**Background**

Machine builders feed oil or grease to many bearings from one pump. For this they need a progressive lubricant divider: a valve block that splits one pumped flow into fixed doses and gives them to the points in turn. Any blocked point must stop the flow, so that the pump's pressure switch notices it.

**Goals**

- Serve fourteen points: eight with 0.10 cm³ a cycle and six with 0.20 cm³, each within 5%.
- Let two of the 0.20 cm³ points be split later into two of 0.10 cm³ each, on the machine.
- Let a fitter find a blocked line with hand tools, without undoing tubes.
- Use the same parts for dividers with other numbers of points and doses.
- Volume: 2,000 a year. Works cost: 180 euros at most.

**Constraints**

- The pump gives 20 to 350 cm³/min, and its relief valve opens at 300 bar. A blocked line sees the same pressure.
- Lubricant: from oil of 68 mm²/s at working temperature to NLGI 2 grease.
- Surroundings: −20 to 80 °C, with dust and splashed water.
- Bracket: a flat face with three M6 threads. Two are 20 mm apart across the block; the third is on the centre line, 135 mm along.
- The supply pipe takes a G1/8 port in one end. Thirteen lines are 6 mm tube with M10 x 1 nuts and 24° cone seats. The customer connects the fourteenth, a 0.20 cm³ point, to a G1/8 port.
- Room: 220 x 110 x 50 mm with fittings, without tube nuts. Mass: 3.2 kg at most.
- The maker is a mid-sized hydraulics firm with turning, milling, grinding, honing and assembly. Its regular suppliers cover castings, forgings, extrusions, sintered parts, plastics and rubber mouldings, headed parts, springs, heat treatment, plating and catalogue hardware.

## Design

**What one cycle must deliver**

Eight doses of 0.10 cm³ and six of 0.20 make 2.0 cm³ a cycle. At 350 cm³/min that is about 175 cycles a minute. The valves must also hold back the pump's smallest flow, 20 cm³/min: if more than that slips past them, a blocked point goes unnoticed.

A piston that moves both ways gives two doses a cycle, one from each end. Four small pistons serve the eight small points. Three large ones could serve the other six, but a large dose cannot be split later. So two large pistons serve four points, and two small ones each send both doses to one outlet. That makes eight pistons.

**A stack of slices**

One solid block with eight bores has no joints to seal. But each mix of doses needs its own block, and one spoiled bore scraps all eight. I use one slice per piston between an inlet block and an end block, so other dividers come from the same blocks and pistons.

The bracket settles the pitch. Eight slices of 15 mm, with mounting holes 9 mm before the first and 6 mm behind the last, give 135 mm. With a 15 mm inlet block and a 20 mm end block the body is 155 mm long.

Fourteen outlets in one row at this pitch need 210 mm before any end blocks, so they go on both sides. Fittings on top would reach 55.5 mm, above the 50 allowed. The section is 60 x 40 mm: solid steel then weighs 155 x 60 x 40 mm³ x 7.85 g/cm³ = 2.9 kg. At 50 mm high it would weigh 3.65 kg.

**Pistons that steer each other**

Each piston has three lands and two waists, and directs supply to the next one. Along the bore, 2 mm ports lie at the middle (supply), at 5.5 mm each side (control) and at 10.5 mm (dose). The metering chambers lie beyond.

The stroke is 5.1 mm. A 5 mm bore gives 19.6 x 5.1 = 100 mm³, and a 7 mm bore 38.5 x 5.1 = 196 mm³. Doubling the stroke instead would need another port spacing; a larger bore keeps every port in place.

The 5.3 mm middle land opens supply to the next piston only in the last 0.9 mm, after 82% of the stroke. The opening is about 1.37 mm², so 350 cm³/min passes at 4.3 m/s. A waist is 5.7 mm long, while supply and dose ports are 8.5 mm apart edge to edge. It can never join them, and apart from slip no lubricant passes unmetered.

The last piston must send the first one back. If its control passages returned on their own sides, supply would push piston 1 to the end where it already lies, and the sequence would stop. The end block therefore crosses them over.

**Steel on steel at five microns**

The lands seal by fit alone, with 0.005 mm on diameter. Aluminium slices would be lighter. But 60 °C of warming opens a 5 mm bore by 5 x 11e-6 x 60 = 0.0033 mm more than a steel piston grows, and leakage rises with the cube of the gap, here 4.6 times. Stainless steel costs more and cuts slower. The blocks are free-cutting steel, milled from bar and zinc plated. Bores are honed last, after drilling and plating. Pistons are bearing steel, turned, hardened and ground to match their bores.

Headed steel plugs close the bores and stop the pistons. Each head seats steel on steel, so tightening does not change the stroke. At 7 Nm a plug holds about 4.7 kN, against 83 mm² x 30 N/mm² = 2.5 kN.

**Nine passages across each joint**

The gallery runs above the bores, and feeds drop from it at 45°. Each control port must reach the next slice's chamber port, 12 mm further out. An oval seal recess covers both, so the room inside the seal is the channel and needs no drilling. Recesses are 0.75 mm deep for 1 mm nitrile cord, a 25% squeeze, and the faces close metal to metal.

With every passage at 300 bar, the sealed 297 mm² push with 8.9 kN, centred 10.8 mm above the underside. Two M7 rods of class 10.9 sit at 22.5 mm and pull 20 kN each at 24 Nm. The remaining clamp force acts at (40 x 22.5 − 8.9 x 10.8) / 31.1 = 25.8 mm. That is inside the middle third of the 40 mm face (13.3 to 26.7), so the lower edge stays shut. Counting the recesses, the joints need at least 14.3 kN a rod. Friction and the lock nuts' drag vary the pull, so it must be measured at 24 Nm before release. M6 rods at the same stress put it at 28 mm, and the edge opens. M8 holes leave only 1.1 mm to the side ports.

**Outlets that can be joined, split and bled**

A spring-loaded 3 mm ball in each outlet keeps back pressure out of the bore. It is shut in by its own pressed brass retainer, not by the plug above it. A fitter can thus loosen the top plugs one by one, and the blocked line spurts. At up to 300 bar that jet can pierce a hand, and the ball traps the pressure even with the pump off. So each top plug must become a captive bleed screw with a hooded vent, tested at 300 bar and standing at most 10 mm above the block. Its seat, its stop and the direction of its vent are still to be worked out, within the 15 mm pitch and the upper 8.5 mm of the port: the link to the side outlet crosses below.

Drillings lead from a slice's two outlets to above and below a seat at its centre. A brass selector screw closes the seat with its cone. A joining screw leaves it open, and the far port is plugged. To split a point, the fitter stops the pump, vents both outlets at a bleed screw, changes the joining screw from above and replaces the side plug with a fitting.

A 14 mm hexagon does not turn beside its neighbour at 15 mm pitch: half its corner width plus half the next one's flats is 15.1 mm. I make a fitting with an 11 mm hexagon.

**What is bought, and what holds the cost**

Balls, O-rings, taper plugs, expander plugs, nuts and washers come from catalogues. The cost aim favours free-cutting bar, one set of ports for both doses, and headed plugs and retainers, which are needed 32,000 times a year each. Slanted passages are drilled in jigs.

**Building the stack**

1. Set the expander plugs in the end block. Fit the rods with washers and nuts, and stand the block with its recesses up.
2. Build each slice aside: balls, springs, retainers, top plugs, matched piston, bore plugs, centre screw.
3. Lay in seals and add slices from the eighth to the first, then the inlet block. Line up the stack on a flat plate and tighten the nuts.
4. Fit the side plugs, washers and fittings, then purge and measure the doses.

**Check against the brief**

- Points: met, with 14 outlets, eight small and six large. Thirteen have fittings. The fourteenth is an open G1/8 port that must never be plugged.
- Doses: 0.100 and 0.196 cm³ by geometry. A stroke of 5.0 mm brings the large one to −3.8%. The effect of slip is to be tested. The 5% is not yet shown for unequal lines: supply turns to the next piston 0.9 mm early, so a piston that works against the highest back pressure could stop short at both ends, and its doses lose up to 2 x 0.9 / 5.1 = 35%. This must be worked out and measured before release; if the dose falls short, the middle land must open later.
- Splitting: works, by the centre screws. Fault finding: works with hand tools. Both needs are still missed, because neither job is safe without bleed screws. Other sizes: met by the slices, except that the tie rods change length with their number.
- Room: met, 182 x 91 x 41.5 mm, and at most 50 mm high with bleed screws. Mass: met, about 2.8 kg.
- Bracket, supply and line connections: met in size, with mounting holes 20 mm apart and 135 mm along, G1/8 ports, and M10 x 1 fittings with 24° cones. For their pressure, see below.
- Flow: 350 cm³/min is to be tested, above all with grease at −20 °C. With the thinnest oil at 300 bar I estimate about 2 cm³/min of slip through the block, well under the pump's 20; also to be tested.
- 300 bar: bore plugs hold by the sum above, joints too if the rods' pull is confirmed, and the expander plugs are rated at 345 bar. Taper plugs, port washers and centre screws are to be tested. The tube end follows a light series whose standard rates it at 100 bar, so a blocked line exceeds that. By that rating the tube ends miss the target, and a burst can injure. Fitting, ring and nut must become a reinforced set for the same M10 x 1 thread and 15 mm pitch, rated for 300 bar and burst-tested to four times that, 1,200 bar. Still to be worked out are the ring's grip on the tube and the fitting's nose, where only 0.6 mm of wall is left between the cone's mouth and the thread root.
- Temperature, dust and splash: nitrile and zinc suit them, and seals keep dust out of the passages; to be tested.
- Cost: not costed; bleed screws and reinforced tube ends may add to it. The 180 euros must be checked with both before release.

Compactness leaves thin walls: 1.6 mm from side port to rod hole, 1.8 from inlet thread to mounting hole, 1.85 from the bore plugs' seals to the underside, and 1.9 from top port to selector pocket, falling to 1.3 between their countersinks. The seal recesses stand only 1.2 mm from the rod holes. These need a pressure test. The close piston fit also means that a bracket that is not flat can twist the stack and bind the pistons. How flat it must be is still to be worked out, and then asked of the buyer.

**Open points**

The model below still lacks two changes, and neither can wait until after release:

- hooded bleed screws on top
- tube ends fit for 300 bar

design.py (build123d, millimetres) builds the pieces and their assembly, and ends with product, the parts list, where each made piece names the folder of its shop programs. Its other words: bodies: what moves as one, the first standing still; joins: how the copies of a body hold; joints: a tree, each at 0 in the pose drawn; holds_by: the pair that keeps a setting, or hand, or load; stops: copies that meet at the end of a range; springs: their two ends; order: each copy with the way it comes from, and how far; show: about six seconds of the product at work; stands: false if it is held, hung or bolted down; mounted: what a wall, door or bench holds; part_of: the larger machine; yearly: how many are made in a year; spec: the ratings, loads, sizes and flows of such a product.

FILE: design.py
"""Eight-section progressive lubricant divider: x runs from the inlet along the stack, y along the pistons."""
from math import cos, dist, radians, sqrt, tan

from build123d import *


# The stack
WIDTH, HEIGHT = 60, 40
INLET_T, SLICE_T, END_T = 15, 15, 20
SIZES = [10, 10, 10, 10, 10, 10, 20, 20]  # the dose at each of a section's own two outlets, in hundredths of a cm3
SINGLE = [3, 4]  # these sections give both doses by the near outlet, and their far one is plugged
LENGTH = INLET_T + len(SIZES) * SLICE_T + END_T
EDGE = 0.3
NEAR, FAR = SIDES = (-1, 1)
ROD_D, ROD_PITCH, ROD_L, ROD_END = 7, 1, 182, 0.8  # M7, class 10.9, tightened to 24 Nm: 20 kN each, where 14.3 keep the joints shut at 300 bar
ROD_THREAD = 20
ROD_Y, ROD_Z = 19, 22.5
ROD_HOLE = 7.2  # the rods line up the slices
MOUNT_D, MOUNT_MOUTH, MOUNT_X, MOUNT_Y = 6.6, 7.4, 6, 10  # for M6 screws

# Ports: G1/8, ISO 228
G_D, G_PITCH, G_CORE, G_MOUTH = 9.73, 0.907, 8.8, 10.4
G_THREAD, G_DEPTH = 10, 11.5  # 8.5 of full thread and the lead of a bottoming tap
SPOT_D, SPOT_DEPTH = 15, 0.8
INLET_Z, OUTLET_Z, TOP_Y = 15, 32.5, 10.5

# Piston and bore
BORE_Z = 7
BORES = {10: 5, 20: 7}
STROKE, PLAY = 5.1, 0.005  # 0.10 and 0.20 cm3 a stroke; each piston is matched to its honed bore
MID_LAND, WAIST_L, WAIST_DEPTH = 5.3, 5.7, 1  # supply reaches the next piston in the last 0.9 of the stroke
STUB_L, LEAD_L, LEAD_ANGLE = 0.5, 0.6, 15  # each end of the piston
BORE_LEAD, BORE_LEAD_ANGLE = 0.25, 60  # each mouth of the bore
PLUG_HEAD_D, PLUG_KEY, PLUG_POCKET = 11.8, 6, 12
PLUG_HEAD_H, PLUG_SOCKET = 2.5, 3.5  # at 7 Nm the head seats steel on steel, and so fixes the stroke
PLUG_RING, PLUG_NECK, PLUG_NECK_L, PLUG_GLAND, PLUG_GLAND_MOUTH = 8.5, 8.7, 1.5, 10.3, 10.6  # an O-ring on the neck seals
PLUG_D, PLUG_PITCH, PLUG_CORE, PLUG_L, PLUG_END = 10, 1, 9, 6.5, 0.6  # M10 x 1
PLUG_THREAD, CHAMBER_DEPTH = 11.1, 14  # from the side face
SOCKET_LEAD = 0.4  # lead-in of the plugs' hexagon sockets
PISTON_L = WIDTH - 2 * (PLUG_HEAD_H + PLUG_L) - STROKE

# Passages. Nine cross each joint: the gallery and, on each side, a control channel, a dose passage and their two returns
GALLERY_D, PASSAGE_D, DRILL_POINT = 2.5, 2, 118
CONTROL_Y, CHAMBER_Y = 5.5, 17.5  # an oval channel leads a control port to the next slice's chamber port
GALLERY_Z = BORE_Z + SLICE_T / 2  # feed and dose passages leave the bore at 45 degrees
DOSE, DOSE_RETURN, CONTROL_RETURN = (TOP_Y, GALLERY_Z), (17, 15.5), (24.5, 16)  # y and z on the far side
FAR_LINK_Z, NEAR_LINK_Z, SLANT = 30.5, 31, 22  # from the side outlets to above and below the selector's seat
OVER_X, OVER_D = 14.5, 3.3  # cross drillings of the end block, shut by expander plugs
CROSSOVER = [(NEAR, 6.5, -8, 21), (FAR, 13.5, 12, -11)]  # each one's channel, its z, and the y where channel and return meet it
EXPANDER_D, EXPANDER_L, EXPANDER_BALL, EXPANDER_GRIP = 4, 4, 3, 0.05  # each plug is spread by its ball until it bites into its drilled seat
CORD, RECESS_D, RECESS_DEPTH = 1, 5, 0.75  # joint seals, squeezed 25%

# Check valves, each shut in by its own retainer below the top port
CHECK_D, RISER_D, CHECK_BORE, CHECK_DEPTH, CHECK_LIFT = 3, 2.2, 3.7, 22.5, 1
SPRING_D, SPRING_WIRE, SPRING_COILS, SPRING_FREE = 3, 0.25, 5, 6  # lifts at 2 bar
RETAINER_D, RETAINER_L, RETAINER_TIP, RETAINER_LEAD = 4.35, 2.5, 4, 0.6
RETAINER_SEAT, RETAINER_WAY, RETAINER_DEPTH = 4.3, 4.5, 17  # pressed down to a shoulder
STOP_D, STOP_SLOT, STOP_SLOT_Z, RETAINER_FLOOR = 2.3, 1, 1.2, 0.7  # a slit pin guides the spring and stops the ball
TOP_PLUG_L, TOP_PLUG_KEY, TOP_PLUG_SOCKET, TOP_PLUG_PROUD = 8, 5, 4, 1.5  # DIN 906 R1/8
SEAT_H = (CHECK_BORE - RISER_D) / 2 / tan(radians(DRILL_POINT / 2))
CHECK_Z = HEIGHT - CHECK_DEPTH - SEAT_H + sqrt(CHECK_D**2 - RISER_D**2) / 2
SPRING_Z = CHECK_Z + sqrt(CHECK_D**2 - (SPRING_D - 2 * SPRING_WIRE) ** 2) / 2
RETAINER_Z = HEIGHT - RETAINER_DEPTH
SPRING_L = RETAINER_Z - SPRING_Z
STOP_L = RETAINER_Z - CHECK_Z - CHECK_LIFT - sqrt(CHECK_D**2 - STOP_SLOT**2) / 2

# The selector screw's cone shuts the throat between a slice's two outlets; the joining screw has none, and seats on its head
SEL_HEAD_D, SEL_PROUD, SEL_POCKET, SEL_MOUTH, SLOT_W = 7.45, 0.5, 7.5, 8, 1.2
SEL_HEAD_H, SLOT_DEPTH, SEL_COLLAR, SEL_COLLAR_H, SEL_GROOVE, SEL_GROOVE_W = 3.8, 0.9, 7.2, 0.6, 6, 1.3  # for an O-ring 6 x 1
SEL_D, SEL_PITCH, SEL_CORE, SEL_L, SEL_END = 5, 0.5, 4.5, 5, 0.25  # M5 x 0.5, 1 Nm with thread lock
SEL_NECK, SEL_NECK_L = 4.3, 1
POCKET_DEPTH, SEL_THREAD, SEAT_DEPTH, THROAT_DEPTH = 3.6, 9.4, 11.4, 17.5  # from the top face
STEM_D, STEM_CONE, THROAT_D = 3.4, 0.8, 2.5
SEL_SINK = SEL_HEAD_H - SEL_PROUD
STEM_L = SEAT_DEPTH - SEL_SINK + STEM_CONE - (STEM_D - THROAT_D) / 2
SLOT_ANGLES = [80, 65, 85, 90, 65, 90, 30, 45]

# Outlet fitting, slimmer than a catalogue one so that it turns beside its neighbours:
# G1/8 stud; M10 x 1 and 24 degree cone for the cutting ring of a 6 mm lubrication line, to the sizes of ISO 8434-1 6LL
FLANGE_D, FLANGE_H, FIT_AF, FIT_HEX_H, NOSE_D, NOSE_PITCH, NOSE_L = 13, 2, 11, 4.5, 10, 1, 8
TUBE_D, TUBE_DEPTH, CONE_D, CONE_ANGLE = 6, 5.5, 7.5, 24  # inside the mouth
STUD_L, FIT_NECK, FIT_NECK_L, FIT_BORE, FIT_END = 8, 8.4, 1.5, 4.5, 0.7
FIT_COLLAR, FIT_COLLAR_L = 10.1, 0.9  # centres the washer
FIT_CORNER, NOSE_RUN_OUT = 0.6, 1.5
FIT_L = FLANGE_H + FIT_HEX_H + NOSE_L
STUD_PLAIN = FIT_COLLAR_L + FIT_NECK_L
FITTED = {NEAR: [0, 1, 2, 3, 5, 6, 7], FAR: [0, 1, 2, 5, 6, 7]}

# Sealing washer DIN 7603: bore, outside
PORT_WASHER, WASHER_T = (10.2, 13.4), 1

# Lock nut DIN 982 M7 and washer DIN 125 B 7.4
NUT_AF, NUT_HEX_H, NUT_H, NUT_CROWN = 11, 7.2, 8.5, 1.2
ROD_WASHER_ID, ROD_WASHER_D, ROD_WASHER_T, ROD_WASHER_BEVEL = 7.4, 14, 1.6, 0.6

UP = (Align.CENTER, Align.CENTER, Align.MIN)
DOWN = (Align.CENTER, Align.CENTER, Align.MAX)


def facing(x, y, z, way):
    """A place whose z axis points out of a face."""
    return Location(Plane((x, y, z), z_dir=way))


def front(y, z, x=0):
    return facing(x, y, z, (-1, 0, 0))


def back(y, z, x):
    return facing(x, y, z, (1, 0, 0))


def flank(side, x, z, out=0):
    return facing(x, side * (WIDTH / 2 + out), z, (0, side, 0))


def sided(side, place):
    """A passage's y and z on one side."""
    return side * place[0], place[1]


def vee(x, way, a, b):
    """Two drillings from mouths a and b in the face at x, which meet squarely inside."""
    meeting = (x + way * dist(a, b) / 2, (a[0] + b[0]) / 2, (a[1] + b[1]) / 2)
    return [((x, *a), meeting), ((x, *b), meeting)]


RETURNS = [sided(s, place) for s in SIDES for place in (DOSE_RETURN, CONTROL_RETURN)]
RINGS = [(0, GALLERY_Z), *[sided(s, DOSE) for s in SIDES], *RETURNS]
OVALS = [(s * (CONTROL_Y + CHAMBER_Y) / 2, BORE_Z) for s in SIDES]
MID, PORT_FLOOR = SLICE_T / 2, WIDTH / 2 - G_DEPTH

# Passages that are drilled in a jig, each from its mouth to its end.
# Slice: the feed; the dose passages, which give the next piston's dose back to its own slice; the links to the selector
SLICE_DRILLINGS = [*[((SLICE_T, y, GALLERY_Z), (MID, y, BORE_Z)) for y in (-TOP_Y, 0, TOP_Y)],
                   ((MID, PORT_FLOOR, FAR_LINK_Z), (MID, STEM_D / 2, FAR_LINK_Z)),
                   ((MID, -PORT_FLOOR, NEAR_LINK_Z), (MID, 0, NEAR_LINK_Z - PORT_FLOOR * tan(radians(SLANT))))]
# Inlet block: the returns lead to the first slice's channels and dose passages
INLET_DRILLINGS = [leg for s in SIDES for a, b in ((DOSE, DOSE_RETURN), ((CHAMBER_Y, BORE_Z), CONTROL_RETURN))
                   for leg in vee(INLET_T, -1, sided(s, a), sided(s, b))]
# End block: each dose passage leads to its return, and each control channel to the return on the other side
END_DRILLINGS = [leg for s in SIDES for leg in vee(RECESS_DEPTH, 1, sided(s, DOSE), sided(s, DOSE_RETURN))] + [
    leg for side, z, channel_y, return_y in CROSSOVER for leg in (
        ((RECESS_DEPTH, channel_y, BORE_Z), (OVER_X, channel_y, z)), ((RECESS_DEPTH, *sided(-side, CONTROL_RETURN)), (OVER_X, return_y, z)))]
CROSS_DRILLINGS = [(flank(FAR, OVER_X, z), WIDTH / 2 - min(ys) + PASSAGE_D / 2) for _, z, *ys in CROSSOVER]


def drilling(mouth, end):
    """The room of a passage, with the drill's point."""
    way, r = Vector(mouth) - Vector(end), PASSAGE_D / 2
    with BuildPart() as room:
        with Locations(facing(*end, way)):
            Cylinder(r, way.length + PASSAGE_D, align=UP)
            Cone(0, r, r / tan(radians(DRILL_POINT / 2)), align=DOWN)
    return room.part


def block(thickness):
    """A length of 40 mm flat bar with broken edges and the two rod holes."""
    with BuildPart() as part:
        Box(thickness, WIDTH, HEIGHT, align=(Align.MIN, Align.CENTER, Align.MIN))
        chamfer(part.edges(), EDGE)
        with Locations([front(s * ROD_Y, ROD_Z) for s in SIDES]):
            Hole(ROD_HOLE / 2)
    return part.part


def port():
    """The room of a G1/8 port, below its seat."""
    with BuildPart() as room:
        Cone(G_D / 2, G_MOUTH / 2, (G_MOUTH - G_D) / 2, align=DOWN)
        Cylinder(G_D / 2, G_THREAD, align=DOWN)
        Cylinder(G_CORE / 2, G_DEPTH, align=DOWN)
    return room.part


def socket(key, depth):
    """The room of a hexagon socket with its lead-in."""
    with BuildPart() as room:
        with BuildSketch():
            RegularPolygon(key / 2, 6, major_radius=False)
        extrude(amount=-depth)
        Cone(key / 2 - 0.1, key / 2 / cos(radians(30)) + 0.1, SOCKET_LEAD, align=DOWN)
    return room.part


def recesses():
    """Seats of the joint seals, in the face toward the inlet."""
    with BuildPart() as room:
        with BuildSketch(Plane.YZ):
            with Locations(RINGS):
                Circle(RECESS_D / 2)
            with Locations(OVALS):
                SlotCenterToCenter(CHAMBER_Y - CONTROL_Y, RECESS_D)
        extrude(amount=RECESS_DEPTH)
    return room.part


def make_slice(size=10):
    with BuildPart() as part:
        add(block(SLICE_T))
        add(recesses(), mode=Mode.SUBTRACT)
        # Gallery and returns pass through; chamber ports and doses come in from the inlet's side, control ports leave by the other
        with Locations(front(0, GALLERY_Z)):
            Hole(GALLERY_D / 2)
        with Locations([front(*place) for place in RETURNS]):
            Hole(PASSAGE_D / 2)
        with Locations([at for s in SIDES for at in (front(s * CHAMBER_Y, BORE_Z), front(*sided(s, DOSE)), back(s * CONTROL_Y, BORE_Z, SLICE_T))]):
            Hole(PASSAGE_D / 2, MID)
        # Piston bore; at each end a lead-in, the metering chamber, and the plug's thread, gland and seat
        with Locations(flank(NEAR, MID, BORE_Z)):
            Hole(BORES[size] / 2)
        with Locations([flank(s, MID, BORE_Z) for s in SIDES]):
            Hole(PLUG_CORE / 2, CHAMBER_DEPTH)
            CounterBoreHole(PLUG_D / 2, PLUG_POCKET / 2, PLUG_HEAD_H, PLUG_THREAD)
            with Locations((0, 0, -PLUG_HEAD_H)):
                CounterSinkHole(PLUG_GLAND / 2, PLUG_GLAND_MOUTH / 2, PLUG_NECK_L, 90)
            with Locations((0, 0, -CHAMBER_DEPTH)):
                Cone(BORES[size] / 2, BORES[size] / 2 + BORE_LEAD, BORE_LEAD / tan(radians(BORE_LEAD_ANGLE / 2)), align=DOWN, mode=Mode.SUBTRACT)
        # Side and top outlets
        with Locations([flank(s, MID, OUTLET_Z) for s in SIDES], [Pos(MID, s * TOP_Y, HEIGHT) for s in SIDES]):
            add(port(), mode=Mode.SUBTRACT)
        # Check valves: the ball seats on the reamed edge of the riser
        with Locations([(MID, s * TOP_Y, HEIGHT) for s in SIDES]):
            CounterBoreHole(RETAINER_SEAT / 2, RETAINER_WAY / 2, RETAINER_DEPTH - RETAINER_L, RETAINER_DEPTH)
            CounterBoreHole(RISER_D / 2, CHECK_BORE / 2, CHECK_DEPTH, HEIGHT - GALLERY_Z)
            with Locations((0, 0, -CHECK_DEPTH)):
                Cone(RISER_D / 2, CHECK_BORE / 2, SEAT_H, align=DOWN, mode=Mode.SUBTRACT)
        with Locations([(MID, *sided(s, DOSE)) for s in SIDES]):
            Cone(0, RISER_D / 2, RISER_D / 2 / tan(radians(DRILL_POINT / 2)), align=DOWN, mode=Mode.SUBTRACT)
        # Selector's pocket, thread, seat and throat
        with Locations((MID, 0, HEIGHT)):
            CounterSinkHole(SEL_POCKET / 2, SEL_MOUTH / 2, POCKET_DEPTH, 90)
            Hole(SEL_D / 2, SEL_THREAD)
            CounterBoreHole(THROAT_D / 2, SEL_CORE / 2, SEAT_DEPTH, THROAT_DEPTH)
        for passage in SLICE_DRILLINGS:
            add(drilling(*passage), mode=Mode.SUBTRACT)
    return part.part


def make_inlet_block():
    with BuildPart() as part:
        add(block(INLET_T))
        with Locations([(MOUNT_X, s * MOUNT_Y, HEIGHT) for s in SIDES]):
            CounterSinkHole(MOUNT_D / 2, MOUNT_MOUTH / 2, counter_sink_angle=90)
        with Locations(front(0, INLET_Z)):
            Hole(SPOT_D / 2, SPOT_DEPTH)
        with Locations(front(0, INLET_Z, SPOT_DEPTH)):
            add(port(), mode=Mode.SUBTRACT)
        with Locations(front(0, GALLERY_Z)):
            Hole(GALLERY_D / 2)
        for passage in INLET_DRILLINGS:
            add(drilling(*passage), mode=Mode.SUBTRACT)
    return part.part


def make_end_block():
    with BuildPart() as part:
        add(block(END_T))
        add(recesses(), mode=Mode.SUBTRACT)
        with Locations((MOUNT_X, 0, HEIGHT)):
            CounterSinkHole(MOUNT_D / 2, MOUNT_MOUTH / 2, counter_sink_angle=90)
        for place, depth in CROSS_DRILLINGS:
            with Locations(place):
                CounterBoreHole(OVER_D / 2, EXPANDER_D / 2, EXPANDER_L, depth)
        for passage in END_DRILLINGS:
            add(drilling(*passage), mode=Mode.SUBTRACT)
    return part.part


def make_piston(size=10):
    """Three lands, two waists, and a stub and a lead-in at each end."""
    r, half = (BORES[size] - PLAY) / 2, PISTON_L / 2
    with BuildPart() as part:
        with BuildSketch(Plane.XZ):
            Polygon((0, 0), (r, 0), (r, half - STUB_L - LEAD_L), (r - LEAD_L * tan(radians(LEAD_ANGLE)), half - STUB_L),
                    (r - WAIST_DEPTH, half), (0, half), align=None)
            with Locations((r, (MID_LAND + WAIST_L) / 2)):
                SlotOverall(WAIST_L, 2 * WAIST_DEPTH, rotation=90, mode=Mode.SUBTRACT)
        revolve(axis=Axis.Z)
        mirror(about=Plane.XY)
    return part.part


def make_bore_plug():
    with BuildPart() as part:
        Cylinder(PLUG_HEAD_D / 2, PLUG_HEAD_H, align=UP)
        fillet(part.edges().sort_by(Axis.Z)[-1], EDGE)
        Cylinder(PLUG_NECK / 2, PLUG_NECK_L, align=DOWN)
        with Locations((0, 0, -PLUG_NECK_L)):
            Cylinder(PLUG_D / 2, PLUG_L - PLUG_NECK_L, align=DOWN)
        chamfer(part.edges().sort_by(Axis.Z)[0], PLUG_END)
        with Locations((0, 0, PLUG_HEAD_H)):
            add(socket(PLUG_KEY, PLUG_SOCKET), mode=Mode.SUBTRACT)
    return part.part


def make_check_retainer():
    """A cup on a pin; the slit through the pin opens the cup's floor."""
    with BuildPart() as part:
        with BuildSketch(Plane.XZ):
            Polygon((0, -STOP_L), (STOP_D / 2, -STOP_L), (STOP_D / 2, 0), (RETAINER_TIP / 2, 0), (RETAINER_D / 2, RETAINER_LEAD), (RETAINER_D / 2, RETAINER_L),
                    (PASSAGE_D / 2, RETAINER_L), (PASSAGE_D / 2, RETAINER_FLOOR), (0, RETAINER_FLOOR), align=None)
        revolve(axis=Axis.Z)
        with Locations((0, 0, STOP_SLOT_Z)):
            Box(2 * RETAINER_D, STOP_SLOT, STOP_SLOT_Z + STOP_L, align=DOWN, mode=Mode.SUBTRACT)
    return part.part


def make_joining_screw():
    with BuildPart() as part:
        Cylinder(SEL_COLLAR / 2, SEL_COLLAR_H, align=UP)
        Cylinder(SEL_GROOVE / 2, SEL_HEAD_H, align=UP)
        with Locations((0, 0, SEL_HEAD_H)):
            Cylinder(SEL_HEAD_D / 2, SEL_HEAD_H - SEL_COLLAR_H - SEL_GROOVE_W, align=DOWN)
            chamfer(part.edges().sort_by(Axis.Z)[-1], EDGE)
            Box(2 * SEL_HEAD_D, SLOT_W, SLOT_DEPTH, align=DOWN, mode=Mode.SUBTRACT)
        Cylinder(SEL_NECK / 2, SEL_NECK_L, align=DOWN)
        with Locations((0, 0, -SEL_NECK_L)):
            Cylinder(SEL_D / 2, SEL_L - SEL_NECK_L, align=DOWN)
        chamfer(part.edges().sort_by(Axis.Z)[0], SEL_END)
    return part.part


def make_selector_screw():
    with BuildPart() as part:
        add(make_joining_screw())
        Cylinder(STEM_D / 2, STEM_L, align=DOWN)
        chamfer(part.edges().sort_by(Axis.Z)[0], STEM_CONE)
    return part.part


def make_fitting():
    cone = (CONE_D - TUBE_D) / 2 / tan(radians(CONE_ANGLE / 2))
    nose = FLANGE_H + FIT_HEX_H
    with BuildPart() as part:
        with BuildSketch(Plane.XZ):
            Polygon((0, -STUD_L), (G_D / 2 - FIT_END, -STUD_L), (G_D / 2, FIT_END - STUD_L), (G_D / 2, -STUD_PLAIN),
                    (FIT_NECK / 2, -STUD_PLAIN), (FIT_NECK / 2, -FIT_COLLAR_L), (FIT_COLLAR / 2, -FIT_COLLAR_L), (FIT_COLLAR / 2, 0),
                    (FLANGE_D / 2, 0), (FLANGE_D / 2, nose - FIT_CORNER), (FIT_AF / 2, nose), (NOSE_D / 2, nose),
                    (NOSE_D / 2, FIT_L - FIT_END), (NOSE_D / 2 - FIT_END, FIT_L), (0, FIT_L), align=None)
        revolve(axis=Axis.Z)
        with BuildSketch(Plane.XY.offset(FLANGE_H)):
            Circle(FLANGE_D)
            RegularPolygon(FIT_AF / 2, 6, major_radius=False, mode=Mode.SUBTRACT)
        extrude(amount=FIT_HEX_H, mode=Mode.SUBTRACT)
        with Locations((0, 0, FIT_L)):
            CounterBoreHole(FIT_BORE / 2, TUBE_D / 2, TUBE_DEPTH)
            Cone(TUBE_D / 2, CONE_D / 2, cone, align=DOWN, mode=Mode.SUBTRACT)
    return part.part


def make_tie_rod():
    with BuildPart() as part:
        Cylinder(ROD_D / 2, ROD_L)
        chamfer(part.edges().filter_by(GeomType.CIRCLE), ROD_END)
    return part.part


def make_oval_seal():
    with BuildSketch() as centre_line:
        SlotCenterToCenter(CHAMBER_Y - CONTROL_Y, RECESS_D - CORD)
    path = centre_line.wire()
    with BuildPart() as part:
        with BuildSketch(Plane(path @ 0, z_dir=path % 0)):
            Circle(CORD / 2)
        sweep(path=path)
    return part.part


def make_check_spring():
    return make_washer(SPRING_D - 2 * SPRING_WIRE, SPRING_D, SPRING_L)


def make_washer(bore, outside, thickness=WASHER_T):
    with BuildPart() as part:
        Cylinder(outside / 2, thickness, align=UP)
        Hole(bore / 2)
    return part.part


def make_rod_washer():
    with BuildPart() as part:
        Cylinder(ROD_WASHER_D / 2, ROD_WASHER_T, align=UP)
        chamfer(part.edges().sort_by(Axis.Z)[-1], ROD_WASHER_BEVEL)
        Hole(ROD_WASHER_ID / 2)
    return part.part


def make_o_ring(bore):
    return Torus((bore + CORD) / 2, CORD / 2)


def make_expander_plug():  # the sleeve as set, in one with its ball
    with BuildPart() as part:
        Cylinder((EXPANDER_D + EXPANDER_GRIP) / 2, EXPANDER_L, align=DOWN)
        Cylinder(EXPANDER_BALL / 2 - EDGE, EXPANDER_BALL / 2, align=DOWN, mode=Mode.SUBTRACT)
        with Locations((0, 0, -EXPANDER_L / 2)):
            Sphere(EXPANDER_BALL / 2)
    return part.part


def make_top_plug():
    with BuildPart() as part:
        Cylinder(G_D / 2, TOP_PLUG_L, align=DOWN)  # the thread's 1:16 taper is drawn parallel
        chamfer(part.edges().filter_by(GeomType.CIRCLE), 0.5)
        add(socket(TOP_PLUG_KEY, TOP_PLUG_SOCKET), mode=Mode.SUBTRACT)
    return part.part


def make_lock_nut():  # the nylon ring is drawn as part of the crown
    with BuildPart() as part:
        with BuildSketch():
            RegularPolygon(NUT_AF / 2, 6, major_radius=False)
        extrude(amount=NUT_HEX_H)
        with BuildPart(mode=Mode.INTERSECT) as corners:
            Cylinder(NUT_AF / 2 + 1, NUT_HEX_H, align=UP)
            chamfer(corners.edges().filter_by(GeomType.CIRCLE), 1)
        Cylinder(NUT_AF / 2 - 0.1, NUT_H, align=UP)
        fillet(part.edges().sort_by(Axis.Z)[-1], NUT_CROWN)
        with Locations((0, 0, NUT_H)):
            CounterBoreHole(ROD_D / 2, ROD_D / 2 + 0.4, 0.6)
    return part.part


# Places: each section's face toward the inlet, and the plane of its piston
SECTIONS = range(len(SIZES))
FACES = [INLET_T + n * SLICE_T for n in range(len(SIZES) + 1)]
MIDS = [x + MID for x in FACES[:-1]]
PAIRS = [(n, s) for n in SECTIONS for s in SIDES]
TWIN = [n for n in SECTIONS if n not in SINGLE]
OUTLETS = [(n, s) for s in SIDES for n in FITTED[s]]
ROD_ENDS = [at for s in SIDES for at in (front(s * ROD_Y, ROD_Z), back(s * ROD_Y, ROD_Z, LENGTH))]
SEAL_X = RECESS_DEPTH / 2
SCREWS = [Pos(MIDS[n], 0, HEIGHT - (POCKET_DEPTH if n in SINGLE else SEL_SINK)) * Rot(0, 0, SLOT_ANGLES[n]) for n in SECTIONS]

if __name__ == "__main__":
    slice_10, slice_20, piston_10, piston_20 = make_slice(10), make_slice(20), make_piston(10), make_piston(20)
    bore_plug, taper_plug, expander, fitting = make_bore_plug(), make_top_plug(), make_expander_plug(), make_fitting()
    selector, joining_screw = make_selector_screw(), make_joining_screw()
    rod, nut, rod_washer, port_washer = make_tie_rod(), make_lock_nut(), make_rod_washer(), make_washer(*PORT_WASHER)
    oval, ring, plug_ring, selector_ring = make_oval_seal(), make_o_ring(RECESS_D - 2 * CORD), make_o_ring(PLUG_RING), make_o_ring(SEL_GROOVE)
    check_ball, spring, retainer = Sphere(CHECK_D / 2), make_check_spring(), make_check_retainer()
    assembly = Compound(children=[
        Location() * make_inlet_block(),  # Inlet block-1
        *[Pos(x, 0, 0) * slice_10 for x, size in zip(FACES, SIZES) if size == 10],  # Slice 10
        *[Pos(x, 0, 0) * slice_20 for x, size in zip(FACES, SIZES) if size == 20],  # Slice 20
        Pos(FACES[-1], 0, 0) * make_end_block(),  # End block-1
        *[Pos(x, STROKE / 2, BORE_Z) * Rot(90, 0, 0) * piston_10 for x, size in zip(MIDS, SIZES) if size == 10],  # Piston 10
        *[Pos(x, STROKE / 2, BORE_Z) * Rot(90, 0, 0) * piston_20 for x, size in zip(MIDS, SIZES) if size == 20],  # Piston 20
        *[flank(s, MIDS[n], BORE_Z, -PLUG_HEAD_H) * bore_plug for n, s in PAIRS],  # Bore plug
        *[flank(s, MIDS[n], BORE_Z, -PLUG_HEAD_H - PLUG_NECK_L / 2) * plug_ring for n, s in PAIRS],  # Plug ring
        *[Pos(MIDS[n], s * TOP_Y, CHECK_Z) * check_ball for n, s in PAIRS],  # Check ball
        *[Pos(MIDS[n], s * TOP_Y, SPRING_Z) * spring for n, s in PAIRS],  # Check spring
        *[Pos(MIDS[n], s * TOP_Y, RETAINER_Z) * retainer for n, s in PAIRS],  # Check retainer
        *[Pos(MIDS[n], s * TOP_Y, HEIGHT + TOP_PLUG_PROUD) * taper_plug for n, s in PAIRS],  # Top plug
        *[flank(FAR, MIDS[n], OUTLET_Z, TOP_PLUG_PROUD) * taper_plug for n in SINGLE],  # Side plug
        *[SCREWS[n] * selector for n in TWIN],  # Selector screw
        *[SCREWS[n] * joining_screw for n in SINGLE],  # Joining screw
        *[at * Pos(0, 0, SEL_COLLAR_H + SEL_GROOVE_W / 2) * selector_ring for at in SCREWS],  # Selector ring
        *[Pos(FACES[-1], 0, 0) * at * expander for at, _ in CROSS_DRILLINGS],  # Expander plug
        *[front(y, z, x + SEAL_X) * ring for x in FACES for y, z in RINGS],  # O-ring
        *[Location(Plane.YZ.offset(x + SEAL_X)) * Pos(y, z) * oval for x in FACES for y, z in OVALS],  # Oval seal
        *[back(s * ROD_Y, ROD_Z, LENGTH / 2) * rod for s in SIDES],  # Tie rod
        *[at * rod_washer for at in ROD_ENDS],  # Rod washer
        *[at * Pos(0, 0, ROD_WASHER_T) * nut for at in ROD_ENDS],  # Lock nut
        *[flank(s, MIDS[n], OUTLET_Z) * port_washer for n, s in OUTLETS],  # Port washer
        *[flank(s, MIDS[n], OUTLET_Z, WASHER_T) * fitting for n, s in OUTLETS],  # Outlet fitting
    ])


def copies(piece, count, start=0):
    return [f"{piece}-{start + k + 1}" for k in range(count)]


def put(names, way, travel=30):
    return {"put": names, "from": way, "travel": travel}


def thread(male, d, pitch, at, start, end):
    """A thread along the z axis of a place."""
    return {"male": male, "d": d, "pitch": pitch, "from": list((at * Pos(0, 0, start)).position), "to": list((at * Pos(0, 0, end)).position)}


def sized(piece, n):
    """The name of section n's slice or piston."""
    return f"{piece} {SIZES[n]}-{SIZES[:n + 1].count(SIZES[n])}"


def paired(piece, n, side):
    return f"{piece}-{PAIRS.index((n, side)) + 1}"


def valve(n, side):
    return f"check {n + 1} {'near' if side == NEAR else 'far'}"


def seals(n):
    return put(copies("O-ring", len(RINGS), n * len(RINGS)) + copies("Oval seal", 2, 2 * n), [-1, 0, 0])


def ringed(piece, ring, way):
    """A plug or screw takes its O-ring, and then goes in."""
    return [{"group": piece, "steps": [{"put": [piece]}, put([ring], [-v for v in way])]}, put([f"@{piece}"], way)]


def section(n):
    """Section n is built aside; its piston is pushed to the far end."""
    screw = f"Joining screw-{SINGLE.index(n) + 1}" if n in SINGLE else f"Selector screw-{TWIN.index(n) + 1}"
    return {"group": f"section {n + 1}", "steps": [
        {"put": [sized("Slice", n)]},
        *[put(copies(piece, 2, 2 * n), [0, 0, 1]) for piece in ("Check ball", "Check spring", "Check retainer", "Top plug")],
        put([sized("Piston", n)], [0, -1, 0], WIDTH),
        *[step for s in (FAR, NEAR) for step in ringed(paired("Bore plug", n, s), paired("Plug ring", n, s), [0, s, 0])],
        *ringed(screw, f"Selector ring-{n + 1}", [0, 0, 1]),
        seals(n)]}


def stroke(n, side):
    """Piston n goes to one side; its dose lifts a check ball of its own section, the first one's on the other side."""
    outlet = (n, side if n else -side)
    lifts = {valve(*pair): CHECK_LIFT * (pair == outlet) for pair in PAIRS}
    return {"move": {f"piston {n + 1}": STROKE * (side == NEAR), **lifts}, "seconds": 0.4}


def chamber(n, side):
    return [MIDS[n], side * CHAMBER_Y, BORE_Z + (BORES[SIZES[n]] + PLUG_CORE) / 4]


def mouth(n, side):
    return [MIDS[n], side * (WIDTH / 2 + FIT_L - 1), OUTLET_Z]


def flow(start, end, opened, shut):
    return {"of": "mineral oil", "bar": BAR_RATED, "in": start, "out": end, "open": opened, "shut": shut, "bore": 1.3}  # passes 0.4 l/min at 5 m/s


def dose(n, side, check, outlet, steering, at):
    """From a chamber of section n to one of its own outlets, while the piston that steers it lies at one end."""
    lifted = {valve(n, check): CHECK_LIFT}
    return flow(chamber(n, side), mouth(n, outlet), {**lifted, steering: at}, {**lifted, steering: STROKE - at})


BAR_RATED, INLET = 300, [SPOT_DEPTH + 2, 0, INLET_Z]
STEEL = {"material": "free-cutting steel 11SMnPb30", "finish": "zinc steel"}
SLICE_THREADS = [thread(False, SEL_D, SEL_PITCH, Pos(MID, 0, HEIGHT), -POCKET_DEPTH, -SEL_THREAD)] + [t for s in SIDES for t in (
    thread(False, G_D, G_PITCH, flank(s, MID, OUTLET_Z), 0, -G_THREAD),
    thread(False, G_D, G_PITCH, Pos(MID, s * TOP_Y, HEIGHT), 0, -G_THREAD),
    thread(False, PLUG_D, PLUG_PITCH, flank(s, MID, BORE_Z), -PLUG_HEAD_H - PLUG_NECK_L, -PLUG_THREAD))]
SCREW = {"material": "brass C360", "finish": "brass", "threads": [thread(True, SEL_D, SEL_PITCH, Location(), -SEL_NECK_L, -SEL_L)]}
TAPER_PLUG = {"bought": "DIN 906 R1/8 taper plug with thread sealant", "material": "steel", "finish": "zinc steel",
              "threads": [thread(True, G_D, G_PITCH, Location(), 0, -TOP_PLUG_L)]}

product = {
    "name": "Eight-section progressive lubricant divider",
    "yearly": 2000,
    "part_of": "central lubrication system",
    "pieces": {
        "Inlet block": {"folder": "inlet_block", **STEEL, "threads": [thread(False, G_D, G_PITCH, front(0, INLET_Z, SPOT_DEPTH), 0, -G_THREAD)]},
        "Slice 10": {"folder": "slice_10", **STEEL, "threads": SLICE_THREADS},
        "Slice 20": {"folder": "slice_20", **STEEL, "threads": SLICE_THREADS},
        "End block": {"folder": "end_block", **STEEL},
        "Piston 10": {"folder": "piston_10", "material": "bearing steel 100Cr6", "finish": "steel"},
        "Piston 20": {"folder": "piston_20", "material": "bearing steel 100Cr6", "finish": "steel"},
        "Bore plug": {"folder": "bore_plug", "material": "cold-heading steel C10C", "finish": "brass",  # yellow-passivated zinc
                      "threads": [thread(True, PLUG_D, PLUG_PITCH, Location(), -PLUG_NECK_L, -PLUG_L)]},
        "Selector screw": {"folder": "selector_screw", **SCREW},
        "Joining screw": {"folder": "joining_screw", **SCREW},
        "Outlet fitting": {"folder": "outlet_fitting", **STEEL, "threads": [
            thread(True, G_D, G_PITCH, Location(), -STUD_PLAIN, -STUD_L), thread(True, NOSE_D, NOSE_PITCH, Location(), FIT_L - NOSE_L + NOSE_RUN_OUT, FIT_L)]},
        "Tie rod": {"folder": "tie_rod", "material": "alloy steel 42CrMo4", "finish": "zinc steel",
                    "threads": [thread(True, ROD_D, ROD_PITCH, Location(), s * ROD_L / 2, s * (ROD_L / 2 - ROD_THREAD)) for s in SIDES]},
        "Check spring": {"folder": "check_spring", "material": "spring steel", "finish": "steel"},
        "Check retainer": {"folder": "check_retainer", "material": "brass C260", "finish": "brass"},
        "Oval seal": {"folder": "oval_seal", "material": "rubber NBR", "finish": "black rubber"},  # all seals are 90 Shore A
        "O-ring": {"bought": "ORING 3x1", "material": "rubber NBR"},
        "Plug ring": {"bought": "ORING 8.5x1", "material": "rubber NBR"},
        "Selector ring": {"bought": "ORING 6x1", "material": "rubber NBR"},
        "Check ball": {"bought": "BALL 3"},
        "Expander plug": {"bought": "ball expander sealing plug 4 x 4, 345 bar", "material": "steel", "finish": "zinc steel"},
        "Top plug": TAPER_PLUG,
        "Side plug": TAPER_PLUG,
        "Lock nut": {"bought": "DIN 982 M7 nylon-insert nut, class 10", "material": "steel", "finish": "zinc steel",
                     "threads": [thread(False, ROD_D, ROD_PITCH, Location(), 0, NUT_HEX_H)]},
        "Rod washer": {"bought": "DIN 125 B M7 washer, 300 HV", "material": "steel", "finish": "zinc steel"},
        "Port washer": {"bought": "DIN 7603 sealing washer 10 x 13.5 x 1", "material": "aluminium", "finish": "aluminium"},
    },
    "bodies": {"stack": ["Inlet block-1"],
               **{f"piston {n + 1}": [sized("Piston", n)] for n in SECTIONS},
               **{valve(n, s): [paired("Check ball", n, s)] for n, s in PAIRS}},
    "joins": [[paired("Check retainer", n, s), sized("Slice", n), "press"] for n, s in PAIRS]
    + [[plug, "End block-1", "press"] for plug in copies("Expander plug", 2)],
    "joints": [{"name": f"piston {n + 1}", "type": "slide", "on": "stack", "moves": f"piston {n + 1}", "at": [MIDS[n], 0, BORE_Z],
                "axis": [0, -1, 0], "range": [0, STROKE], "holds_by": "load"} for n in SECTIONS]  # also free to turn; oil alone links the pistons
    + [{"name": valve(n, s), "type": "slide", "on": "stack", "moves": valve(n, s), "at": [MIDS[n], s * TOP_Y, CHECK_Z],
        "axis": [0, 0, 1], "range": [0, CHECK_LIFT], "holds_by": "load"} for n, s in PAIRS],
    "stops": [{"joint": f"piston {n + 1}", "at": STROKE * (s == NEAR), "between": [sized("Piston", n), paired("Bore plug", n, s)]} for n, s in PAIRS]
    + [{"joint": valve(n, s), "at": at, "between": [paired("Check ball", n, s), stop]}
       for n, s in PAIRS for at, stop in ((0, sized("Slice", n)), (CHECK_LIFT, paired("Check retainer", n, s)))],
    "springs": [{"copy": paired("Check spring", n, s), "from": [valve(n, s), [MIDS[n], s * TOP_Y, SPRING_Z]],
                 "to": ["stack", [MIDS[n], s * TOP_Y, RETAINER_Z]]} for n, s in PAIRS],
    "order": [  # stacked upright on the rods from the end block, so that the joint seals lie in recesses that face up
        {"put": ["End block-1"]},
        put(copies("Expander plug", 2), [0, 1, 0]),
        put(copies("Tie rod", 2), [-1, 0, 0], ROD_L),
        *[put([f"{piece}-2", f"{piece}-4"], [1, 0, 0]) for piece in ("Rod washer", "Lock nut")],
        seals(len(SIZES)),
        *[step for n in reversed(SECTIONS) for step in (section(n), put([f"@section {n + 1}"], [-1, 0, 0], ROD_L))],
        put(["Inlet block-1"], [-1, 0, 0], ROD_L),
        *[put([f"{piece}-1", f"{piece}-3"], [-1, 0, 0]) for piece in ("Rod washer", "Lock nut")],
        put(copies("Side plug", len(SINGLE)), [0, 1, 0]),
        *[put([f"{piece}-{OUTLETS.index((n, s)) + 1}" for n in FITTED[s]], [0, s, 0]) for piece in ("Port washer", "Outlet fitting") for s in SIDES],
    ],
    "show": [*[stroke(n, s) for s in SIDES for n in SECTIONS], {"move": {valve(*pair): 0 for pair in PAIRS}, "seconds": 0.2}],
    "mounted": ["Inlet block-1", "End block-1"],
    "stands": False,
    "spec": {
        "size": [ROD_L, WIDTH + 2 * (WASHER_T + FIT_L), HEIGHT + TOP_PLUG_PROUD],
        "grams": 2800,
        "mates": [["Inlet block-1", "G1/8 port", [SPOT_DEPTH, 0, INLET_Z], [-1, 0, 0]],
                  [sized("Slice", 4), "G1/8 port", [MIDS[4], -WIDTH / 2, OUTLET_Z], [0, -1, 0]],
                  [sized("Slice", 0), "G1/8 port", [MIDS[0], -TOP_Y, HEIGHT], [0, 0, 1]],
                  ["Outlet fitting-1", "M10x1"]],
        "work": [{"drive": f"piston {n + 1}", "by": "fluid", "out": f"piston {n + 1}", "travel": STROKE} for n in (0, 7)],
        "loads": [{"in": name, "bar": BAR_RATED} for name in ("Inlet block-1", "Slice 10-1", "Slice 20-1", "End block-1", "Outlet fitting-1")],
        "flows": [  # no way leads straight from inlet to outlet, so each flow ends or starts in a metering chamber
            flow(INLET, chamber(0, FAR), {"piston 8": 0}, {"piston 8": STROKE}),
            flow(INLET, chamber(1, FAR), {"piston 1": STROKE}, {"piston 1": 0}),
            dose(0, NEAR, FAR, FAR, "piston 8", 0),
            dose(6, NEAR, NEAR, NEAR, "piston 6", STROKE),
            dose(3, FAR, FAR, NEAR, "piston 3", 0)],
    },
}
